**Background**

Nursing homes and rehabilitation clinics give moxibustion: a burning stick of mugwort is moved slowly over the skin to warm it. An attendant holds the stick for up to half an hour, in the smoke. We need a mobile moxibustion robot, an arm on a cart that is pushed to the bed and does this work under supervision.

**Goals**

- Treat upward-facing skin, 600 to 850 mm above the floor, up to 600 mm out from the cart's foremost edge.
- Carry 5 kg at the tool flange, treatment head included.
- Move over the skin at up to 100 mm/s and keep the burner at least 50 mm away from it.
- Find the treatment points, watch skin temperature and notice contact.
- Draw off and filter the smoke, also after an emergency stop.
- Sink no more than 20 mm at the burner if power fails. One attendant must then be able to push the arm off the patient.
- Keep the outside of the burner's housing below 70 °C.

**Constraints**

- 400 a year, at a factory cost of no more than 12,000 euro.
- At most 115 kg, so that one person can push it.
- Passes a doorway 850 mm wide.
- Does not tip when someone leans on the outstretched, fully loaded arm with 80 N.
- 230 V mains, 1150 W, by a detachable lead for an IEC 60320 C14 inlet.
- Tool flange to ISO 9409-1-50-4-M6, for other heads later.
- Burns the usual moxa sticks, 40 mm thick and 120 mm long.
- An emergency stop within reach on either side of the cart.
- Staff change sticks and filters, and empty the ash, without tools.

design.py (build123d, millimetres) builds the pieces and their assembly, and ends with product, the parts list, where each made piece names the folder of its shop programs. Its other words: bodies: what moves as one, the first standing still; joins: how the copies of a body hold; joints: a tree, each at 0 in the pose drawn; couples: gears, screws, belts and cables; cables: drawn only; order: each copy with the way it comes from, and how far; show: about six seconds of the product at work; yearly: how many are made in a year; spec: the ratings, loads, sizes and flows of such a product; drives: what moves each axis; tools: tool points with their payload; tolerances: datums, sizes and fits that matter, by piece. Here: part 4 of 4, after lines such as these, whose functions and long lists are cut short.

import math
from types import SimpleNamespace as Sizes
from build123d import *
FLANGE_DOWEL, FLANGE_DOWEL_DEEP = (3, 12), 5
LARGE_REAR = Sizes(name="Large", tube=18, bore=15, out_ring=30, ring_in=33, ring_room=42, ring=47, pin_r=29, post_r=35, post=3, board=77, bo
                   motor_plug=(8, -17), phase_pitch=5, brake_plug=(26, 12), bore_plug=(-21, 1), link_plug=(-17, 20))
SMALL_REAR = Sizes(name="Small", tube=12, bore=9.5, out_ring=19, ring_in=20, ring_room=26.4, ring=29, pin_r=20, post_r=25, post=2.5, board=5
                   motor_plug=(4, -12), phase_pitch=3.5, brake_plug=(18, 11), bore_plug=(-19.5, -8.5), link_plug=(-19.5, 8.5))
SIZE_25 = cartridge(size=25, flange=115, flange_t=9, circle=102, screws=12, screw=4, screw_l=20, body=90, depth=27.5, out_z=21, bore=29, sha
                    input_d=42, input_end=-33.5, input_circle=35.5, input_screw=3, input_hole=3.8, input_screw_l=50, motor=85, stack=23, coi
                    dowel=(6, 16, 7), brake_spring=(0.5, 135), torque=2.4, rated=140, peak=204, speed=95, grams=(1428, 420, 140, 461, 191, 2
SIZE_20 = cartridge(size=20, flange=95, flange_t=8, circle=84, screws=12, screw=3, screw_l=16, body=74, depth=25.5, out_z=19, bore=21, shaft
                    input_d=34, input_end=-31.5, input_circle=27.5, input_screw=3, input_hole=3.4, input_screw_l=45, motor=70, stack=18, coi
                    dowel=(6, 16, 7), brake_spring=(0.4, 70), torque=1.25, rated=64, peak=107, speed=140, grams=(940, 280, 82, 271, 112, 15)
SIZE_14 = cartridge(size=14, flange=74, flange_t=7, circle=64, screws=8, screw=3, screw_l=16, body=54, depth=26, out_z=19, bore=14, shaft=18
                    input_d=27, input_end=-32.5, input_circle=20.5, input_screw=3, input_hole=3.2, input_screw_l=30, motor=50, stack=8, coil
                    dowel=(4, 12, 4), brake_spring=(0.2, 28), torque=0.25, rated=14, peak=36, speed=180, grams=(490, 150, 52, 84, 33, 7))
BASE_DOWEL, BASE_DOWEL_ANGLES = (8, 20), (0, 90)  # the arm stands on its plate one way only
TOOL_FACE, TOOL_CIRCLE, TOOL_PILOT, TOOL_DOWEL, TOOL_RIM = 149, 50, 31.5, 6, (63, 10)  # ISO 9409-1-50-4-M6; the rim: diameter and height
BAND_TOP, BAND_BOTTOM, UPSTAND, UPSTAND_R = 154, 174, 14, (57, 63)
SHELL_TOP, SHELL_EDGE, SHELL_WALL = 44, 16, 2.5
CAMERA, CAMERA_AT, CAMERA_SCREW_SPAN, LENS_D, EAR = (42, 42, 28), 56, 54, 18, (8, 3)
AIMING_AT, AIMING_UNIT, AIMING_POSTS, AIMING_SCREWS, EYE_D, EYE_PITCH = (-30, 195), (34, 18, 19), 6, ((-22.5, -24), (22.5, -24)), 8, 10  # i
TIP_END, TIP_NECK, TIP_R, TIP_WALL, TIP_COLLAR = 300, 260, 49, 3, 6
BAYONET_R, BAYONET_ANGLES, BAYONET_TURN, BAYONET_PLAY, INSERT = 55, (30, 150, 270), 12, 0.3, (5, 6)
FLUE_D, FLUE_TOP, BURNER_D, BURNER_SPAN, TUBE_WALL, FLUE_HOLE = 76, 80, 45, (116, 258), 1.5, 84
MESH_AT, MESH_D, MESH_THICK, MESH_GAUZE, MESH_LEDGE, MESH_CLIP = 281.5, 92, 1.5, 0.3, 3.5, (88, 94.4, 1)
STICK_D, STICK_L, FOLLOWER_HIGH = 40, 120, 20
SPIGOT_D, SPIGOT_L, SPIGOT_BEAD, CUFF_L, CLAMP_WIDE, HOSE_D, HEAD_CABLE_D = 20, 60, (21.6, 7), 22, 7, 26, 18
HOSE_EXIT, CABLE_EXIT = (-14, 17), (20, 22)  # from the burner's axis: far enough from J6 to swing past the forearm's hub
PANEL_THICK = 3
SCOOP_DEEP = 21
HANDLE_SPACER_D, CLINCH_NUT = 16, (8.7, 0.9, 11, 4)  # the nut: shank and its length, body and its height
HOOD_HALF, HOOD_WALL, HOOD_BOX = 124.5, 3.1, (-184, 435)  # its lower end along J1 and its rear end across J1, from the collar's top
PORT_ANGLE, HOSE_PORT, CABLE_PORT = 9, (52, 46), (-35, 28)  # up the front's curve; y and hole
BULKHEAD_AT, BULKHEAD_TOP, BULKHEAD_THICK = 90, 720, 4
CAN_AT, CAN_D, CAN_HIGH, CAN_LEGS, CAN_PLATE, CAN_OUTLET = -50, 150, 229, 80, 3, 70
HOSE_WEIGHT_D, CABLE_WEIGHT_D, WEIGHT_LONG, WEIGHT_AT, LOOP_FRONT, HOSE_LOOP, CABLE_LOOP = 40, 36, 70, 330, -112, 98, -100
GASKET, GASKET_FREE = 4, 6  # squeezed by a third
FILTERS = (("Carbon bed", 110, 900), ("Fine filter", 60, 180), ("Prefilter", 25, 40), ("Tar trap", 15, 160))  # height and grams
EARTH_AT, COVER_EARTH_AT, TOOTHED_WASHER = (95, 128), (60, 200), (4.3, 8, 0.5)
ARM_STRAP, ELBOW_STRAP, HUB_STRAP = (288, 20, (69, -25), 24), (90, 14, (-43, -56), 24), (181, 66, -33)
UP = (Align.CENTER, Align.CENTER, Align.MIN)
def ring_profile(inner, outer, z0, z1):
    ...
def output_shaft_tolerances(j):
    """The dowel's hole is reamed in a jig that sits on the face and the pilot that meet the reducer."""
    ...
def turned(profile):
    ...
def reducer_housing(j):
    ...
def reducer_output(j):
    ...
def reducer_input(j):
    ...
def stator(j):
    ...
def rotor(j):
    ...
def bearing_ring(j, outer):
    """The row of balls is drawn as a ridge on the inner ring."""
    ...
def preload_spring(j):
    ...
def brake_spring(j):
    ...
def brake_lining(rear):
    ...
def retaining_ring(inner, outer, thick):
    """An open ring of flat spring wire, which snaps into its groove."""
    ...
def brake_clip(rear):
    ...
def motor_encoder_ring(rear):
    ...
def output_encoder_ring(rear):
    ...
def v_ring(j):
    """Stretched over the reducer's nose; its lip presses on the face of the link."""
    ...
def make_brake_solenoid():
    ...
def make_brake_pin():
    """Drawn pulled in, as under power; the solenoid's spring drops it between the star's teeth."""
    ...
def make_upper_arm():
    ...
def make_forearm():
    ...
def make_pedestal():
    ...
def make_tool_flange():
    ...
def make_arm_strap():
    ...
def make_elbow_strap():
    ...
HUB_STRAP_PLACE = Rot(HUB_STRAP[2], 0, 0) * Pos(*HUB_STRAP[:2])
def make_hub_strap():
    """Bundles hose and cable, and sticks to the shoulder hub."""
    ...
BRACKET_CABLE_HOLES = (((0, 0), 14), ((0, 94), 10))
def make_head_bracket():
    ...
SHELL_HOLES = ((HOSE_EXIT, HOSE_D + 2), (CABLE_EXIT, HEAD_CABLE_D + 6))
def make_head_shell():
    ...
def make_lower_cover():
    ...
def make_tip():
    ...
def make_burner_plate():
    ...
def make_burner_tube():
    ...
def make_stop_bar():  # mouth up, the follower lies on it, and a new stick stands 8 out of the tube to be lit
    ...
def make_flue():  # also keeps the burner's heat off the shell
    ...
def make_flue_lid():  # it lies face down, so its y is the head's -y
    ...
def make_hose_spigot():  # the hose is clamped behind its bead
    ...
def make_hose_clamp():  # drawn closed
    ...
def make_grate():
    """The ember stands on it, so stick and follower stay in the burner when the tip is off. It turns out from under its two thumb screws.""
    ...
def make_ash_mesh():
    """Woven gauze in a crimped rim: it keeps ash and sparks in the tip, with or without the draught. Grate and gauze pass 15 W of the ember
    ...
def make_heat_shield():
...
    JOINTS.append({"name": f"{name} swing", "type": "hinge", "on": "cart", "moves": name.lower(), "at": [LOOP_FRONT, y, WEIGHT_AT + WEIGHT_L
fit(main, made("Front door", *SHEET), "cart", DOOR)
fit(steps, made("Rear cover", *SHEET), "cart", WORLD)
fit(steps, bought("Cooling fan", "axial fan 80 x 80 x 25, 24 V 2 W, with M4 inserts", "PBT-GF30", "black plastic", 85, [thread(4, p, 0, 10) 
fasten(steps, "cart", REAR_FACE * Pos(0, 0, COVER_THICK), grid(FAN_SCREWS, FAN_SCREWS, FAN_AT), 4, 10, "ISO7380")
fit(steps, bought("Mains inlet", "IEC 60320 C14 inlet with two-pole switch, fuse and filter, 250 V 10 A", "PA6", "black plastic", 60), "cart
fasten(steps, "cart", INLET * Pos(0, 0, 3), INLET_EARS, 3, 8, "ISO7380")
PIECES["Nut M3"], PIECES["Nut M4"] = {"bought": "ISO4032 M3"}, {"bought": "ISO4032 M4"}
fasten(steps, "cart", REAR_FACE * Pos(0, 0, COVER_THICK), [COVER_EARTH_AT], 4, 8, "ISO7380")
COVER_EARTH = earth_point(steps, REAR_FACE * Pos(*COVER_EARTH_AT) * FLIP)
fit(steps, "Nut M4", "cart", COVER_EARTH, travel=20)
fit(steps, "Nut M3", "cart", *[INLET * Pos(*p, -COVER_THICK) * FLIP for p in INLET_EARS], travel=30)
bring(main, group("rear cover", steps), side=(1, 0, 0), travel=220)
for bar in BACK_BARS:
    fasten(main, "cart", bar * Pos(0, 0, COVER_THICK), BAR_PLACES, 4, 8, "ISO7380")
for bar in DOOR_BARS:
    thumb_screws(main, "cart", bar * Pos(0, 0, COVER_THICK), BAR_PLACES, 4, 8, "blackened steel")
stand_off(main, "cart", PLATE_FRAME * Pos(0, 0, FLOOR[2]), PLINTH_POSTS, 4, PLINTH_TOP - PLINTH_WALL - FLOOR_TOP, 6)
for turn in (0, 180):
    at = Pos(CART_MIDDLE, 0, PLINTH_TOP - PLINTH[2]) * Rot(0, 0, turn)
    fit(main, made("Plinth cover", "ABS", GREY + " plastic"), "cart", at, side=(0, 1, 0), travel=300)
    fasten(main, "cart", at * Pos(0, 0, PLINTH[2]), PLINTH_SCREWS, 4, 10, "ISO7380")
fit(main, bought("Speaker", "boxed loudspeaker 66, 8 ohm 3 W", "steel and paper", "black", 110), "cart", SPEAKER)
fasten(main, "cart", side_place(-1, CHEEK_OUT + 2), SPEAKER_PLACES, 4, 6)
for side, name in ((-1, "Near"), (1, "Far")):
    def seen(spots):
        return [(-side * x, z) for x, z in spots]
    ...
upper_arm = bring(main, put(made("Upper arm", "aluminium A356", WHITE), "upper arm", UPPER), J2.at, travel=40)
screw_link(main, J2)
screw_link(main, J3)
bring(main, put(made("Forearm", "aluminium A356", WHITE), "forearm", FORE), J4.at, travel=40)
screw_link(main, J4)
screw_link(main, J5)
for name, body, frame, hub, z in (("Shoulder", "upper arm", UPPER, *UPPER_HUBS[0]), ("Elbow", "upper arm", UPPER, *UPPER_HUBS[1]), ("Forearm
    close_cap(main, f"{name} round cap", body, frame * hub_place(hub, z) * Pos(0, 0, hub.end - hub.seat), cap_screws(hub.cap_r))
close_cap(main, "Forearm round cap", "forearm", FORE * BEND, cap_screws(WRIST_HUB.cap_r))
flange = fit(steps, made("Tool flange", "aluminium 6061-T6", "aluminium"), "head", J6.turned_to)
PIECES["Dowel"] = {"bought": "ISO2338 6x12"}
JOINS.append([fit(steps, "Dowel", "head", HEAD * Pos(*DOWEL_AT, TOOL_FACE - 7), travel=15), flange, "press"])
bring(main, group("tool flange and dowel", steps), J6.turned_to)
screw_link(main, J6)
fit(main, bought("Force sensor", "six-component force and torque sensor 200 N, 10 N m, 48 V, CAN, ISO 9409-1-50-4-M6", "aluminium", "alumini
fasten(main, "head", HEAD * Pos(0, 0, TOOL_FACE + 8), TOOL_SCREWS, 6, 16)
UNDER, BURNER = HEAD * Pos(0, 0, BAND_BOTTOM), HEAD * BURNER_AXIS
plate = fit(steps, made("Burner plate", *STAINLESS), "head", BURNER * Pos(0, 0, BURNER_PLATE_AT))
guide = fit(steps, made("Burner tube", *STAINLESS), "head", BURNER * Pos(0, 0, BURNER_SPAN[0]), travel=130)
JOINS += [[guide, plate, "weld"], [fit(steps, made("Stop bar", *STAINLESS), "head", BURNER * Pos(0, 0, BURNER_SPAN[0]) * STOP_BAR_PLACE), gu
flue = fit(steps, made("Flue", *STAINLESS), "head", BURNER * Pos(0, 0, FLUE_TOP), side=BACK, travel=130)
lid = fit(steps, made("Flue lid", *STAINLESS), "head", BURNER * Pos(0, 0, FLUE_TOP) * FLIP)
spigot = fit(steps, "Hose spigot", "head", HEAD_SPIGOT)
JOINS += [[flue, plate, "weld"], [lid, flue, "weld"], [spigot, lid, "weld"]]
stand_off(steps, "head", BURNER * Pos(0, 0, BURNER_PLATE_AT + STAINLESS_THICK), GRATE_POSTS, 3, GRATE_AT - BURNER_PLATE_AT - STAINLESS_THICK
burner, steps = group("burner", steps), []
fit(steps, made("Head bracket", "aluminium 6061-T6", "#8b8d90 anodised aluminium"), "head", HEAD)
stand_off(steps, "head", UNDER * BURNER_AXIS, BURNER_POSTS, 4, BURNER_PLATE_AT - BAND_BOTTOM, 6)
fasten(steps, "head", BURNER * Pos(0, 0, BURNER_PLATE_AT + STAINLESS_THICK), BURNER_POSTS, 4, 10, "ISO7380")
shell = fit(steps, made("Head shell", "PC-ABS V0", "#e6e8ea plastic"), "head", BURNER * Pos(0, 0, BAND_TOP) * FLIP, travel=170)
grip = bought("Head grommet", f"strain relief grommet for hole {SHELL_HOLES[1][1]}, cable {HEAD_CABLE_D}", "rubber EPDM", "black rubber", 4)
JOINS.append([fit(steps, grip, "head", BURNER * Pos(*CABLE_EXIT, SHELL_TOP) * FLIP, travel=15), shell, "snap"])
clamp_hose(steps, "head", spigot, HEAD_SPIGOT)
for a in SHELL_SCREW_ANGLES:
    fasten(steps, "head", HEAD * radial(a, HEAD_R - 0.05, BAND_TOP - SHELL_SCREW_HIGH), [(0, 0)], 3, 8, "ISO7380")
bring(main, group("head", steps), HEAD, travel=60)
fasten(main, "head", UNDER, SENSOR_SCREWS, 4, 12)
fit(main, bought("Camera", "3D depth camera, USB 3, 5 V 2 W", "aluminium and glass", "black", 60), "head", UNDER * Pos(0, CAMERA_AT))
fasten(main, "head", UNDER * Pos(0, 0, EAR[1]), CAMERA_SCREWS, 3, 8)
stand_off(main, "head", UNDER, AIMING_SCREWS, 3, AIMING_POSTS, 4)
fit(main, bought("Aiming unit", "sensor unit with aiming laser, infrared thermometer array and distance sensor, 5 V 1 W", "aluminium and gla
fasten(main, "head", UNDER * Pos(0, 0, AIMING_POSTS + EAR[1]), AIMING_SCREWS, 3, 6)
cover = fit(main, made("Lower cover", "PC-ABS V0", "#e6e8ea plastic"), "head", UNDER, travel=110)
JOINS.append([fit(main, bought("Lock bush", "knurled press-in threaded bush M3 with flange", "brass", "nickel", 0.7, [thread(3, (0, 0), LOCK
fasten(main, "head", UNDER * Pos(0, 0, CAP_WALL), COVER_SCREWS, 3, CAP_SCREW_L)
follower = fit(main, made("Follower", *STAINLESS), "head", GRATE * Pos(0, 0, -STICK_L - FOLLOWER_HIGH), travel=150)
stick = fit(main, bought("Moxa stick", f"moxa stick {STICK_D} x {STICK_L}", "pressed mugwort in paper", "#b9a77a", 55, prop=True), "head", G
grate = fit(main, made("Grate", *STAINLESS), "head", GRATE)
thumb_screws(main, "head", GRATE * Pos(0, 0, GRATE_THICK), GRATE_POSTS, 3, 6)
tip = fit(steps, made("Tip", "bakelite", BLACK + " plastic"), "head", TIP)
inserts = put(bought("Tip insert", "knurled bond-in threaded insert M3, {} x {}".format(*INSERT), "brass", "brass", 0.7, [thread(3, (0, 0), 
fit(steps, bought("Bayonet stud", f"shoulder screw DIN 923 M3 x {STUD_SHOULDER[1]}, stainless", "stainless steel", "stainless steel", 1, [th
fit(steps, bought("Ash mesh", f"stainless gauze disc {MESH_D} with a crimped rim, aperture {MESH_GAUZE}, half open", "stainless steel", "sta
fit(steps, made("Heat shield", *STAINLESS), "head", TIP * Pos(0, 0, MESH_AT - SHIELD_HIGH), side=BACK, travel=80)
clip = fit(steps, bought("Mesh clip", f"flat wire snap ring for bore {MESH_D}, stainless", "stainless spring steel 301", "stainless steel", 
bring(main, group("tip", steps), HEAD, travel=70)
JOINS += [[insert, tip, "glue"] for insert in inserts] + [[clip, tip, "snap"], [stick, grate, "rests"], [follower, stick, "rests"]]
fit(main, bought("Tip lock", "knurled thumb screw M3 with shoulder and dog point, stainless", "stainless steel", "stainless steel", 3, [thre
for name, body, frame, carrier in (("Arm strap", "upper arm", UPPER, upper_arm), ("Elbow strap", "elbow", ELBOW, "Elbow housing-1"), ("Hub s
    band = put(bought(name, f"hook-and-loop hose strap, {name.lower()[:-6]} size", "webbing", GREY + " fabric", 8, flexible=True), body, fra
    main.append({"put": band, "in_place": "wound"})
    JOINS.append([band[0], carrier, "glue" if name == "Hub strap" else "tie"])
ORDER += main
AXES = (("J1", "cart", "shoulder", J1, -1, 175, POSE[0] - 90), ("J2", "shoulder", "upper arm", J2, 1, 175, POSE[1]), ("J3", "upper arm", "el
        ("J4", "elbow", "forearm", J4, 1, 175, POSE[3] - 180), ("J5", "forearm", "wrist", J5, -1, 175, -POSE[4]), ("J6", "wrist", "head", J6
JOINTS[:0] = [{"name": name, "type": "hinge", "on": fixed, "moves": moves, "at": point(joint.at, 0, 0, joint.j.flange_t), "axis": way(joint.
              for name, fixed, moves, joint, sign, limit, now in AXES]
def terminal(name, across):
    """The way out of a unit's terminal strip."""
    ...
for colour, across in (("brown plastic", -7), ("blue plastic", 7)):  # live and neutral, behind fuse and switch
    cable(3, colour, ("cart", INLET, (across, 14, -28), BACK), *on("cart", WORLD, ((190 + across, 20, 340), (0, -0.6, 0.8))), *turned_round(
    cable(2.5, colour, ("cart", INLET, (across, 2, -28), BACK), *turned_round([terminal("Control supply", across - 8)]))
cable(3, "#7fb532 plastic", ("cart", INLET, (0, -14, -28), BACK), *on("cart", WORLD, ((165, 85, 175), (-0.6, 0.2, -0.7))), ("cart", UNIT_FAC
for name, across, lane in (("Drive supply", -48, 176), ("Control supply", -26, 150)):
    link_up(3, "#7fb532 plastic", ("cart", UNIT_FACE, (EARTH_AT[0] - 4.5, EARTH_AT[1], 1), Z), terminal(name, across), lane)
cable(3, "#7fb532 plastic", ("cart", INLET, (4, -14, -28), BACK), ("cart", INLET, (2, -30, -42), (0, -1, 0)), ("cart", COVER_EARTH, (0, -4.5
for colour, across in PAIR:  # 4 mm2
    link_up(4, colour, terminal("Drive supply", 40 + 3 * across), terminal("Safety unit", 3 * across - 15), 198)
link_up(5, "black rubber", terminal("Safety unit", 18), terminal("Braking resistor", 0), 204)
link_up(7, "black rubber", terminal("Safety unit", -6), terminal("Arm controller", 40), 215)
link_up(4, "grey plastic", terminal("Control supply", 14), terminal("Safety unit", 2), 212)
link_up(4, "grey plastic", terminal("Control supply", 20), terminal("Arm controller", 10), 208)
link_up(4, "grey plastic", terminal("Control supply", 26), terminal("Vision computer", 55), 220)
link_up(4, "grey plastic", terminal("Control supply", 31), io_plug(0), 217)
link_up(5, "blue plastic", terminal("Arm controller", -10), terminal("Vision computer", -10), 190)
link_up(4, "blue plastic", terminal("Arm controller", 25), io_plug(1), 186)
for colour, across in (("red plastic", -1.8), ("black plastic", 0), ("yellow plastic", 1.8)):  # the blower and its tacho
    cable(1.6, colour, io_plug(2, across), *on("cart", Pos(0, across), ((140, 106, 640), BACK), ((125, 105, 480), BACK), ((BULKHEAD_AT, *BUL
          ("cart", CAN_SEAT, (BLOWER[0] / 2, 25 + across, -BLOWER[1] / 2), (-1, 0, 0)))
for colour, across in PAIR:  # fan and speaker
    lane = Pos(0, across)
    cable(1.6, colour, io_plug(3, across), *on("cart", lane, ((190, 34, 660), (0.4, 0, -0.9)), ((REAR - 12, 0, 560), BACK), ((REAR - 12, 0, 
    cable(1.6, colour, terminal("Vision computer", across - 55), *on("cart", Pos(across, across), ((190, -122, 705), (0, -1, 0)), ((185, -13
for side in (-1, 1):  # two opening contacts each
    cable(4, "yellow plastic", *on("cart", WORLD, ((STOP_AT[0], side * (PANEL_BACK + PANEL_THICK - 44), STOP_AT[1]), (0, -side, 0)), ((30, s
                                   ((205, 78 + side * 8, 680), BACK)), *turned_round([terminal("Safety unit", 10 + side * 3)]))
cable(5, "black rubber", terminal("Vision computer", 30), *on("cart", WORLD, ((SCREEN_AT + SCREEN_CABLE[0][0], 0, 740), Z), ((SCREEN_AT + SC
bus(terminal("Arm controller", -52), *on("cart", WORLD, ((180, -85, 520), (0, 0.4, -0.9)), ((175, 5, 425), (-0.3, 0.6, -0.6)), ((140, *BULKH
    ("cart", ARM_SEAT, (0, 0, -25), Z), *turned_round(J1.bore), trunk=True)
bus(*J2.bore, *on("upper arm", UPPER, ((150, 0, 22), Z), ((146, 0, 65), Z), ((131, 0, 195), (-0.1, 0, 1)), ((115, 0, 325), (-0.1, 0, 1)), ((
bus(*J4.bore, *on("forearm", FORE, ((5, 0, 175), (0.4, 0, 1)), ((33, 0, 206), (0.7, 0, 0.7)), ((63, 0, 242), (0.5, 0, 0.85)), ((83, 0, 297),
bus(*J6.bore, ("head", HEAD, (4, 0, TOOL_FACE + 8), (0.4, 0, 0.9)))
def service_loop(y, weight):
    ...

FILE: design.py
cable(HOSE_D, "#b9bbbe rubber", ("cart", CAN_LID, (0, 0, SPIGOT_L), Z), *on("cart", WORLD, ((6, 49, 566), (0.75, 0.66, 0))), *service_loop(HOSE_LOOP, "hose weight"), *on("cart", WORLD, ((-135, 72, 600), (-0.55, -0.35, 0.75))),
      ("cart", PORTS[0][0], (0, 0, -2), (-0.15, 0.3, 1)),
      ("upper arm", UPPER * HUB_STRAP_PLACE, (-10, 0, 0), Z), *on("upper arm", UPPER, ((143, 75, 56), (-0.4, 0, 0.9)), ((104, 66, 150), (-0.4, -0.2, 0.9)), ((58, -20, ARM_STRAP[0]), (0, -0.5, 0.85)), ((66, -60, 400), (0, -0.15, 1))),
      *on("elbow", ELBOW, ((36, -64, 4), (-0.55, -0.15, 0.8)), ((-33, -62, ELBOW_STRAP[0]), (-0.5, 0.2, 0.85))), *on("forearm", FORE, ((55, 55, 225), (0.35, -0.05, 0.9)), ((98, 56, 370), (0.2, 0.3, 0.9))),
      *on("head", BURNER, ((-5, -85, -135), (-0.2, 1, -0.1)), ((*HOSE_EXIT, -20), Z), ((*HOSE_EXIT, FLUE_TOP - SPIGOT_L), Z)))
cable(HEAD_CABLE_D, "black rubber", terminal("Vision computer", -35), *on("cart", WORLD, ((218, -85, 742), Z), ((145, -100, 800), (-1, 0, 0)), ((70, -100, 700), BACK)), *service_loop(CABLE_LOOP, "cable weight"),
      *on("cart", WORLD, ((-135, -62, 600), (-0.55, 0.35, 0.75))), ("cart", PORTS[1][0], (0, 0, -8), (-0.1, 0.2, 1)), ("upper arm", UPPER * HUB_STRAP_PLACE, (13, 0, 0), Z),
      *on("upper arm", UPPER, ((166, 68, 60), (-0.45, 0, 0.9)), ((126, 60, 150), (-0.45, -0.15, 0.9)), ((78, -32, ARM_STRAP[0]), (0.3, -0.5, 0.8)), ((90, -52, 365), (0.05, -0.15, 1))),
      *on("elbow", ELBOW, ((12, -72, -8), (-0.7, -0.1, 0.7)), ((-54, -50, ELBOW_STRAP[0]), (-0.4, 0.35, 0.85))), *on("forearm", FORE, ((76, 46, 218), (0.35, -0.05, 0.9)), ((118, 44, 365), (0.2, 0.3, 0.9))),
      *on("head", BURNER, ((24, -85, -120), (-0.1, 1, -0.1)), ((*CABLE_EXIT, -15), Z), ((*CABLE_EXIT, SHELL_TOP + SHELL_WALL + 2), Z)))
for across, ends in ((-2, (((-2, 86, 188), (0, -0.8, 0.6)), ((-2, CAMERA_AT + CAMERA[1] / 2, 190), (0, -1, 0)))),
                     (2, (((20, 85, 190), (0.7, -0.7, 0)), ((24.5, 70, 190), (0, -1, 0)), ((24.5, 34, 190), (0, -1, 0)), ((10, AIMING_SCREWS[1][1] + EAR[0] / 2, 182), (0, -1, 0))))):  # its cores, round the flue to camera and aiming unit
    cable(3, "black rubber", *on("head", BURNER * Pos(across, 0), ((*CABLE_EXIT, SHELL_TOP + SHELL_WALL + 2), Z), ((42, 0, 66), (0.3, -1, 0.3)), ((35, -36, 92), (-0.6, -0.6, 0.6))),
          *on("head", HEAD, *(((across, BRACKET_CABLE_HOLES[1][0][1], z), Z) for z in (140, BAND_BOTTOM)), *ends))

TREATMENT = (((-72, -3, 23, 14, 45, 8), 1.6), ((-94, 2, 27, 22, 45, 6), 0.6), ((-116, -3, 23, 29, 45, 3), 0.6), ((-117, -1, 18, 29, 38, 3), 0.4), ((-116, -3, 23, 29, 45, 3), 0.4),
             ((-94, 2, 27, 22, 45, -84), 1), ((-94, 2, 27, 22, 45, 96), 1.6))
SHOW = [{"move": {axis[0]: angle for axis, angle in zip(AXES, angles)}, "seconds": seconds} for angles, seconds in TREATMENT]


def copies(name, piece):
    return [place * piece for place in PLACES[name]]


if __name__ == "__main__":
    assembly = Compound(children=[
        *copies("Shoulder housing", make_shoulder_housing()),  # Shoulder housing
        *copies("Motor casing 25", make_motor_casing_25()),  # Motor casing 25
        *copies("Stator 25", stator(SIZE_25)),  # Stator 25
        *copies("Rotor bearing 25 outer", bearing_ring(SIZE_25, outer=True)),  # Rotor bearing 25 outer
        *copies("Rotor bearing 25 inner", bearing_ring(SIZE_25, outer=False)),  # Rotor bearing 25 inner
        *copies("Rotor shaft 25", make_rotor_shaft_25()),  # Rotor shaft 25
        *copies("Rotor 25", rotor(SIZE_25)),  # Rotor 25
        *copies("Reducer 25 housing", reducer_housing(SIZE_25)),  # Reducer 25 housing
        *copies("Reducer 25 output", reducer_output(SIZE_25)),  # Reducer 25 output
        *copies("Reducer 25 wave generator", reducer_input(SIZE_25)),  # Reducer 25 wave generator
        *copies("Preload spring 25", preload_spring(SIZE_25)),  # Preload spring 25
        *copies("Brake hub 25", make_brake_hub_25()),  # Brake hub 25
        *copies("Brake spring 25", brake_spring(SIZE_25)),  # Brake spring 25
        *copies("Large brake lining", brake_lining(LARGE_REAR)),  # Large brake lining
        *copies("Large brake star", make_large_brake_star()),  # Large brake star
        *copies("Large brake clip", brake_clip(LARGE_REAR)),  # Large brake clip
        *copies("Cap screw M3x50", screw("ISO4762", 3, 50)),  # Cap screw M3x50
        *copies("Large motor encoder ring", motor_encoder_ring(LARGE_REAR)),  # Large motor encoder ring
        *copies("Output shaft 25", make_output_shaft_25()),  # Output shaft 25
        *copies("Large output encoder ring", output_encoder_ring(LARGE_REAR)),  # Large output encoder ring
        *copies("Brake solenoid", make_brake_solenoid()),  # Brake solenoid
        *copies("Brake pin", make_brake_pin()),  # Brake pin
        *copies("Cap screw M2.5x6", screw("ISO4762", 2.5, 6)),  # Cap screw M2.5x6
        *copies("Dowel 6x16", dowel_pin(SIZE_25.dowel)),  # Dowel 6x16
        *copies("Dowel 4x12", dowel_pin(SIZE_14.dowel)),  # Dowel 4x12
        *copies("Dowel 3x12", dowel_pin(FLANGE_DOWEL)),  # Dowel 3x12
        *copies("Dowel 8x20", dowel_pin(BASE_DOWEL)),  # Dowel 8x20
        *copies("Large drive board", make_large_drive_board()),  # Large drive board
        *copies("Cap screw M3x6", screw("ISO4762", 3, 6)),  # Cap screw M3x6
        *copies("Cap screw M4x20", screw("ISO4762", 4, 20)),  # Cap screw M4x20
        *copies("Shoulder ring", make_shoulder_ring()),  # Shoulder ring
        *copies("V-ring 90", v_ring(SIZE_25)),  # V-ring 90
        *copies("Shoulder oval cap", make_shoulder_oval_cap()),  # Shoulder oval cap
        *copies("Cap screw M3x8", screw("ISO4762", 3, 8)),  # Cap screw M3x8
        *copies("Pedestal", make_pedestal()),  # Pedestal
        *copies("Cap screw M4x16", screw("ISO4762", 4, 16)),  # Cap screw M4x16
        *copies("Elbow housing", make_elbow_housing()),  # Elbow housing
        *copies("Motor casing 20", make_motor_casing_20()),  # Motor casing 20
        *copies("Stator 20", stator(SIZE_20)),  # Stator 20
        *copies("Rotor bearing 20 outer", bearing_ring(SIZE_20, outer=True)),  # Rotor bearing 20 outer
        *copies("Rotor bearing 20 inner", bearing_ring(SIZE_20, outer=False)),  # Rotor bearing 20 inner
        *copies("Rotor shaft 20", make_rotor_shaft_20()),  # Rotor shaft 20
        *copies("Rotor 20", rotor(SIZE_20)),  # Rotor 20
        *copies("Reducer 20 housing", reducer_housing(SIZE_20)),  # Reducer 20 housing
        *copies("Reducer 20 output", reducer_output(SIZE_20)),  # Reducer 20 output
        *copies("Reducer 20 wave generator", reducer_input(SIZE_20)),  # Reducer 20 wave generator
        *copies("Preload spring 20", preload_spring(SIZE_20)),  # Preload spring 20
        *copies("Brake hub 20", make_brake_hub_20()),  # Brake hub 20
        *copies("Brake spring 20", brake_spring(SIZE_20)),  # Brake spring 20
        *copies("Cap screw M3x45", screw("ISO4762", 3, 45)),  # Cap screw M3x45
        *copies("Output shaft 20", make_output_shaft_20()),  # Output shaft 20
        *copies("Cap screw M3x16", screw("ISO4762", 3, 16)),  # Cap screw M3x16
        *copies("Elbow ring", make_elbow_ring()),  # Elbow ring
        *copies("V-ring 74", v_ring(SIZE_20)),  # V-ring 74
        *copies("Motor casing 14", make_motor_casing_14()),  # Motor casing 14
        *copies("Stator 14", stator(SIZE_14)),  # Stator 14
        *copies("Rotor bearing 14 outer", bearing_ring(SIZE_14, outer=True)),  # Rotor bearing 14 outer
        *copies("Rotor bearing 14 inner", bearing_ring(SIZE_14, outer=False)),  # Rotor bearing 14 inner
        *copies("Rotor shaft 14", make_rotor_shaft_14()),  # Rotor shaft 14
        *copies("Rotor 14", rotor(SIZE_14)),  # Rotor 14
        *copies("Reducer 14 housing", reducer_housing(SIZE_14)),  # Reducer 14 housing
        *copies("Reducer 14 output", reducer_output(SIZE_14)),  # Reducer 14 output
        *copies("Reducer 14 wave generator", reducer_input(SIZE_14)),  # Reducer 14 wave generator
        *copies("Preload spring 14", preload_spring(SIZE_14)),  # Preload spring 14
        *copies("Brake hub 14", make_brake_hub_14()),  # Brake hub 14
        *copies("Brake spring 14", brake_spring(SIZE_14)),  # Brake spring 14
        *copies("Small brake lining", brake_lining(SMALL_REAR)),  # Small brake lining
        *copies("Small brake star", make_small_brake_star()),  # Small brake star
        *copies("Small brake clip", brake_clip(SMALL_REAR)),  # Small brake clip
        *copies("Cap screw M3x30", screw("ISO4762", 3, 30)),  # Cap screw M3x30
        *copies("Small motor encoder ring", motor_encoder_ring(SMALL_REAR)),  # Small motor encoder ring
        *copies("Output shaft 14", make_output_shaft_14()),  # Output shaft 14
        *copies("Small output encoder ring", output_encoder_ring(SMALL_REAR)),  # Small output encoder ring
        *copies("Standoff M2.5x6", standoff(2.5, 6, 4)),  # Standoff M2.5x6
        *copies("Small drive board", make_small_drive_board()),  # Small drive board
        *copies("Roll ring", make_roll_ring()),  # Roll ring
        *copies("V-ring 54", v_ring(SIZE_14)),  # V-ring 54
        *copies("Elbow oval cap", make_elbow_oval_cap()),  # Elbow oval cap
        *copies("Wrist housing", make_wrist_housing()),  # Wrist housing
        *copies("Wrist ring", make_wrist_ring()),  # Wrist ring
        *copies("Wrist oval cap", make_wrist_oval_cap()),  # Wrist oval cap
        *copies("Floor plate", make_floor_plate()),  # Floor plate
        *copies("Cheek", make_cheek()),  # Cheek
        *copies("Bulkhead", make_bulkhead()),  # Bulkhead
        *copies("Arm plate", make_arm_plate()),  # Arm plate
        *copies("Cross bar", make_cross_bar()),  # Cross bar
        *copies("Clinch nut", make_clinch_nut()),  # Clinch nut
        *copies("Castor plate", make_castor_plate()),  # Castor plate
        *copies("Castor fork", make_castor_fork()),  # Castor fork
        *copies("Castor wheel", make_castor_wheel()),  # Castor wheel
        *copies("Button screw M8x12", screw("ISO7380", 8, 12)),  # Button screw M8x12
        *copies("Hood", make_hood()),  # Hood
        *copies("Touch screen", make_screen()),  # Touch screen
        *copies("Button screw M4x10", screw("ISO7380", 4, 10)),  # Button screw M4x10
        *copies("Hose grommet", grommet(HOSE_PORT[1], HOSE_D + 8, HOOD_WALL + 2.1)),  # Hose grommet
        *copies("Cable grommet", grommet(CABLE_PORT[1], HEAD_CABLE_D + 3, HOOD_WALL + 1.3)),  # Cable grommet
        *copies("Button screw M4x8", screw("ISO7380", 4, 8)),  # Button screw M4x8
        *copies("Cap screw M8x25", screw("ISO4762", 8, 25)),  # Cap screw M8x25
        *copies("Safety unit", boxed_unit("Safety unit")),  # Safety unit
        *copies("Cap screw M4x6", screw("ISO4762", 4, 6)),  # Cap screw M4x6
        *copies("Arm controller", boxed_unit("Arm controller")),  # Arm controller
        *copies("Vision computer", boxed_unit("Vision computer")),  # Vision computer
        *copies("Braking resistor", boxed_unit("Braking resistor")),  # Braking resistor
        *copies("Control supply", boxed_unit("Control supply")),  # Control supply
        *copies("Drive supply", boxed_unit("Drive supply")),  # Drive supply
        *copies("Standoff M3x6", standoff(3, 6, 4)),  # Standoff M3x6
        *copies("IO board", make_io_board()),  # IO board
        *copies("Earth tag", plain_ring(4.3, 9, 1)),  # Earth tag
        *copies("Toothed washer", plain_ring(*TOOTHED_WASHER)),  # Toothed washer
        *copies("Bulkhead grommet", grommet(WAY_HOLE, 10, BULKHEAD_THICK)),  # Bulkhead grommet
        *copies("Standoff M5x80", standoff(5, 80, 8)),  # Standoff M5x80
        *copies("Blower plate", make_blower_plate()),  # Blower plate
        *copies("Standoff M5x20", standoff(5, 20, 12)),  # Standoff M5x20
        *copies("Filter floor", make_filter_floor()),  # Filter floor
        *copies("Filter can", make_filter_can()),  # Filter can
        *copies("Blower", make_blower()),  # Blower
        *copies("Cap screw M3x35", screw("ISO4762", 3, 35)),  # Cap screw M3x35
        *copies("Carbon bed", filter_stage(FILTERS[0][1])),  # Carbon bed
        *copies("Fine filter", filter_stage(FILTERS[1][1])),  # Fine filter
        *copies("Prefilter", filter_stage(FILTERS[2][1])),  # Prefilter
        *copies("Tar trap", filter_stage(FILTERS[3][1])),  # Tar trap
        *copies("Standoff M5x240", standoff(5, 240, 12)),  # Standoff M5x240
        *copies("Filter lid", make_filter_lid()),  # Filter lid
        *copies("Hose spigot", make_hose_spigot()),  # Hose spigot
        *copies("Hose cuff", plain_ring(SPIGOT_D - 0.8, HOSE_D, CUFF_L)),  # Hose cuff
        *copies("Hose clamp", make_hose_clamp()),  # Hose clamp
        *copies("Can gasket", plain_ring(CAN_D - 10, CAN_D + 6, GASKET_FREE)),  # Can gasket
        *copies("Thumb screw M5x12", thumb_screw(5, 12)),  # Thumb screw M5x12
        *copies("Thumb screw M4x8", thumb_screw(4, 8)),  # Thumb screw M4x8
        *copies("Hose weight", plain_ring(HOSE_D, HOSE_WEIGHT_D, WEIGHT_LONG)),  # Hose weight
        *copies("Cable weight", plain_ring(HEAD_CABLE_D, CABLE_WEIGHT_D, WEIGHT_LONG)),  # Cable weight
        *copies("Front door", make_front_door()),  # Front door
        *copies("Rear cover", make_rear_cover()),  # Rear cover
        *copies("Cooling fan", make_fan()),  # Cooling fan
        *copies("Mains inlet", make_mains_inlet()),  # Mains inlet
        *copies("Button screw M3x8", screw("ISO7380", 3, 8)),  # Button screw M3x8
        *copies("Nut M4", hexagon(4, 3.2)),  # Nut M4
        *copies("Nut M3", hexagon(3, 2.4)),  # Nut M3
        *copies("Standoff M4x35", standoff(4, 35, 6)),  # Standoff M4x35
        *copies("Standoff M4x30", standoff(4, 30, 6)),  # Standoff M4x30
        *copies("Plinth cover", make_plinth_cover()),  # Plinth cover
        *copies("Speaker", make_speaker()),  # Speaker
        *copies("Standoff M4x38", standoff(4, 38, 6)),  # Standoff M4x38
        *copies("Near side frame", make_near_side_frame()),  # Near side frame
        *copies("Near side panel", make_near_side_panel()),  # Near side panel
        *copies("Stop button body", make_stop_button_body()),  # Stop button body
        *copies("Stop button head", make_stop_button_head()),  # Stop button head
        *copies("Stop button nut", hexagon(22, 6)),  # Stop button nut
        *copies("Button screw M4x12", screw("ISO7380", 4, 12)),  # Button screw M4x12
        *copies("Handle spacer", plain_ring(6.4, HANDLE_SPACER_D, PANEL_BACK + PANEL_THICK - SCOOP_DEEP - CHEEK_OUT)),  # Handle spacer
        *copies("Handle", make_handle()),  # Handle
        *copies("Cap screw M6x45", screw("ISO4762", 6, 45)),  # Cap screw M6x45
        *copies("Far side frame", make_far_side_frame()),  # Far side frame
        *copies("Far side panel", make_far_side_panel()),  # Far side panel
        *copies("Upper arm", make_upper_arm()),  # Upper arm
        *copies("Forearm", make_forearm()),  # Forearm

        *copies("Shoulder round cap", make_shoulder_round_cap()),  # Shoulder round cap
        *copies("Elbow round cap", make_elbow_round_cap()),  # Elbow round cap
        *copies("Forearm round cap", make_forearm_round_cap()),  # Forearm round cap
        *copies("Tool flange", make_tool_flange()),  # Tool flange
        *copies("Dowel", dowel_pin((TOOL_DOWEL, 12))),  # Dowel
        *copies("Force sensor", make_force_sensor()),  # Force sensor
        *copies("Cap screw M6x16", screw("ISO4762", 6, 16)),  # Cap screw M6x16
        *copies("Burner plate", make_burner_plate()),  # Burner plate
        *copies("Burner tube", make_burner_tube()),  # Burner tube
        *copies("Stop bar", make_stop_bar()),  # Stop bar
        *copies("Standoff M3x55", standoff(3, 55, 6)),  # Standoff M3x55
        *copies("Flue", make_flue()),  # Flue
        *copies("Flue lid", make_flue_lid()),  # Flue lid
        *copies("Head bracket", make_head_bracket()),  # Head bracket
        *copies("Head shell", make_head_shell()),  # Head shell
        *copies("Head grommet", grommet(SHELL_HOLES[1][1], HEAD_CABLE_D, SHELL_WALL)),  # Head grommet
        *copies("Cap screw M4x12", screw("ISO4762", 4, 12)),  # Cap screw M4x12
        *copies("Camera", make_camera()),  # Camera
        *copies("Aiming unit", make_aiming_unit()),  # Aiming unit
        *copies("Lower cover", make_lower_cover()),  # Lower cover
        *copies("Lock bush", make_lock_bush()),  # Lock bush
        *copies("Follower", make_follower()),  # Follower
        *copies("Moxa stick", Cylinder(STICK_D / 2, STICK_L, align=UP)),  # Moxa stick
        *copies("Tip", make_tip()),  # Tip
        *copies("Grate", make_grate()),  # Grate
        *copies("Thumb screw M3x6", thumb_screw(3, 6)),  # Thumb screw M3x6
        *copies("Tip insert", turned(ring_profile(3, INSERT[0], -INSERT[1], 0))),  # Tip insert
        *copies("Bayonet stud", make_bayonet_stud()),  # Bayonet stud
        *copies("Mesh clip", retaining_ring(*MESH_CLIP)),  # Mesh clip
        *copies("Ash mesh", make_ash_mesh()),  # Ash mesh
        *copies("Heat shield", make_heat_shield()),  # Heat shield
        *copies("Tip lock", make_tip_lock()),  # Tip lock
        *copies("Arm strap", make_arm_strap()),  # Arm strap
        *copies("Elbow strap", make_elbow_strap()),  # Elbow strap
        *copies("Hub strap", make_hub_strap()),  # Hub strap
    ])

# Rails: mains 230 V, 10 A fuse and two-pole switch in the inlet -> drive supply and control supply; earth to its own screws on frame and rear cover, and on to both supplies.
#   48 V, 21 A: drive supply -> safety unit (either stop button halts the drives, then opens both channels; its chopper feeds the braking resistor) -> 20 A slow fuse -> arm bus with the CAN pair of the
#     arm controller -> through the hollow shafts, board to board, J1 to J6 -> force sensor. The controller plans each move within 16 A on the doubled cores up to J3, and 8 A beyond; a treatment takes under 4 A.
#   Each drive board: three phases to its motor (at the joint's rated and peak torque: size 25 9.3 and 14 A, size 20 6.4 and 11 A, size 14 2.9 and 7.5 A; the large board is laid for 14 A, the small one for 7.5),
#     12 V to its brake solenoid, and two three-axis Hall chips on its back that read the motor's and the output's encoder ring. It keeps the output ring's reading at the joint's zero, which is taken once, on the dowel.
#   24 V, 6.5 A: control supply -> arm controller, safety unit's coils, vision computer (screen, speaker, and by the black head cable 5 V USB to camera and aiming unit)
#     and IO board (blower 1.6 A, cooling fan 0.1 A). It stays on after a stop, so the smoke is still drawn off; if the blower's tacho falls out of its band, the arm lifts the burner away.
product = {
    "name": "Moxibustion robot",
    "yearly": 400,
    "pieces": PIECES,
    "bodies": BODIES,
    "joins": JOINS,
    "joints": JOINTS,
    "couples": COUPLES,
    "drives": DRIVES,
    "tools": [{"on": "Tool flange-1", "at": point(HEAD, 0, 0, TOOL_FACE), "payload_kg": 5}],
    "tolerances": {f"Output shaft {j.size}": output_shaft_tolerances(j) for j in (SIZE_25, SIZE_20, SIZE_14)},
    "cables": CABLES,
    "order": ORDER,
    "show": SHOW,
    "spec": {"grams": 95000, "volts": 230, "watts": 1150,
             "hot": {"Burner tube-1": 150, "Flue-1": 60},  # the ember's 150 W warm the 4 g of air a second that the blower draws through hose and filters by 37 K
             "flows": [{"of": "air", "bar": 0, "in": point(BURNER, 0, 0, TIP_END - 2), "out": point(BURNER, 0, 0, FLUE_TOP - SPIGOT_L + 2), "bore": 2}]},
}
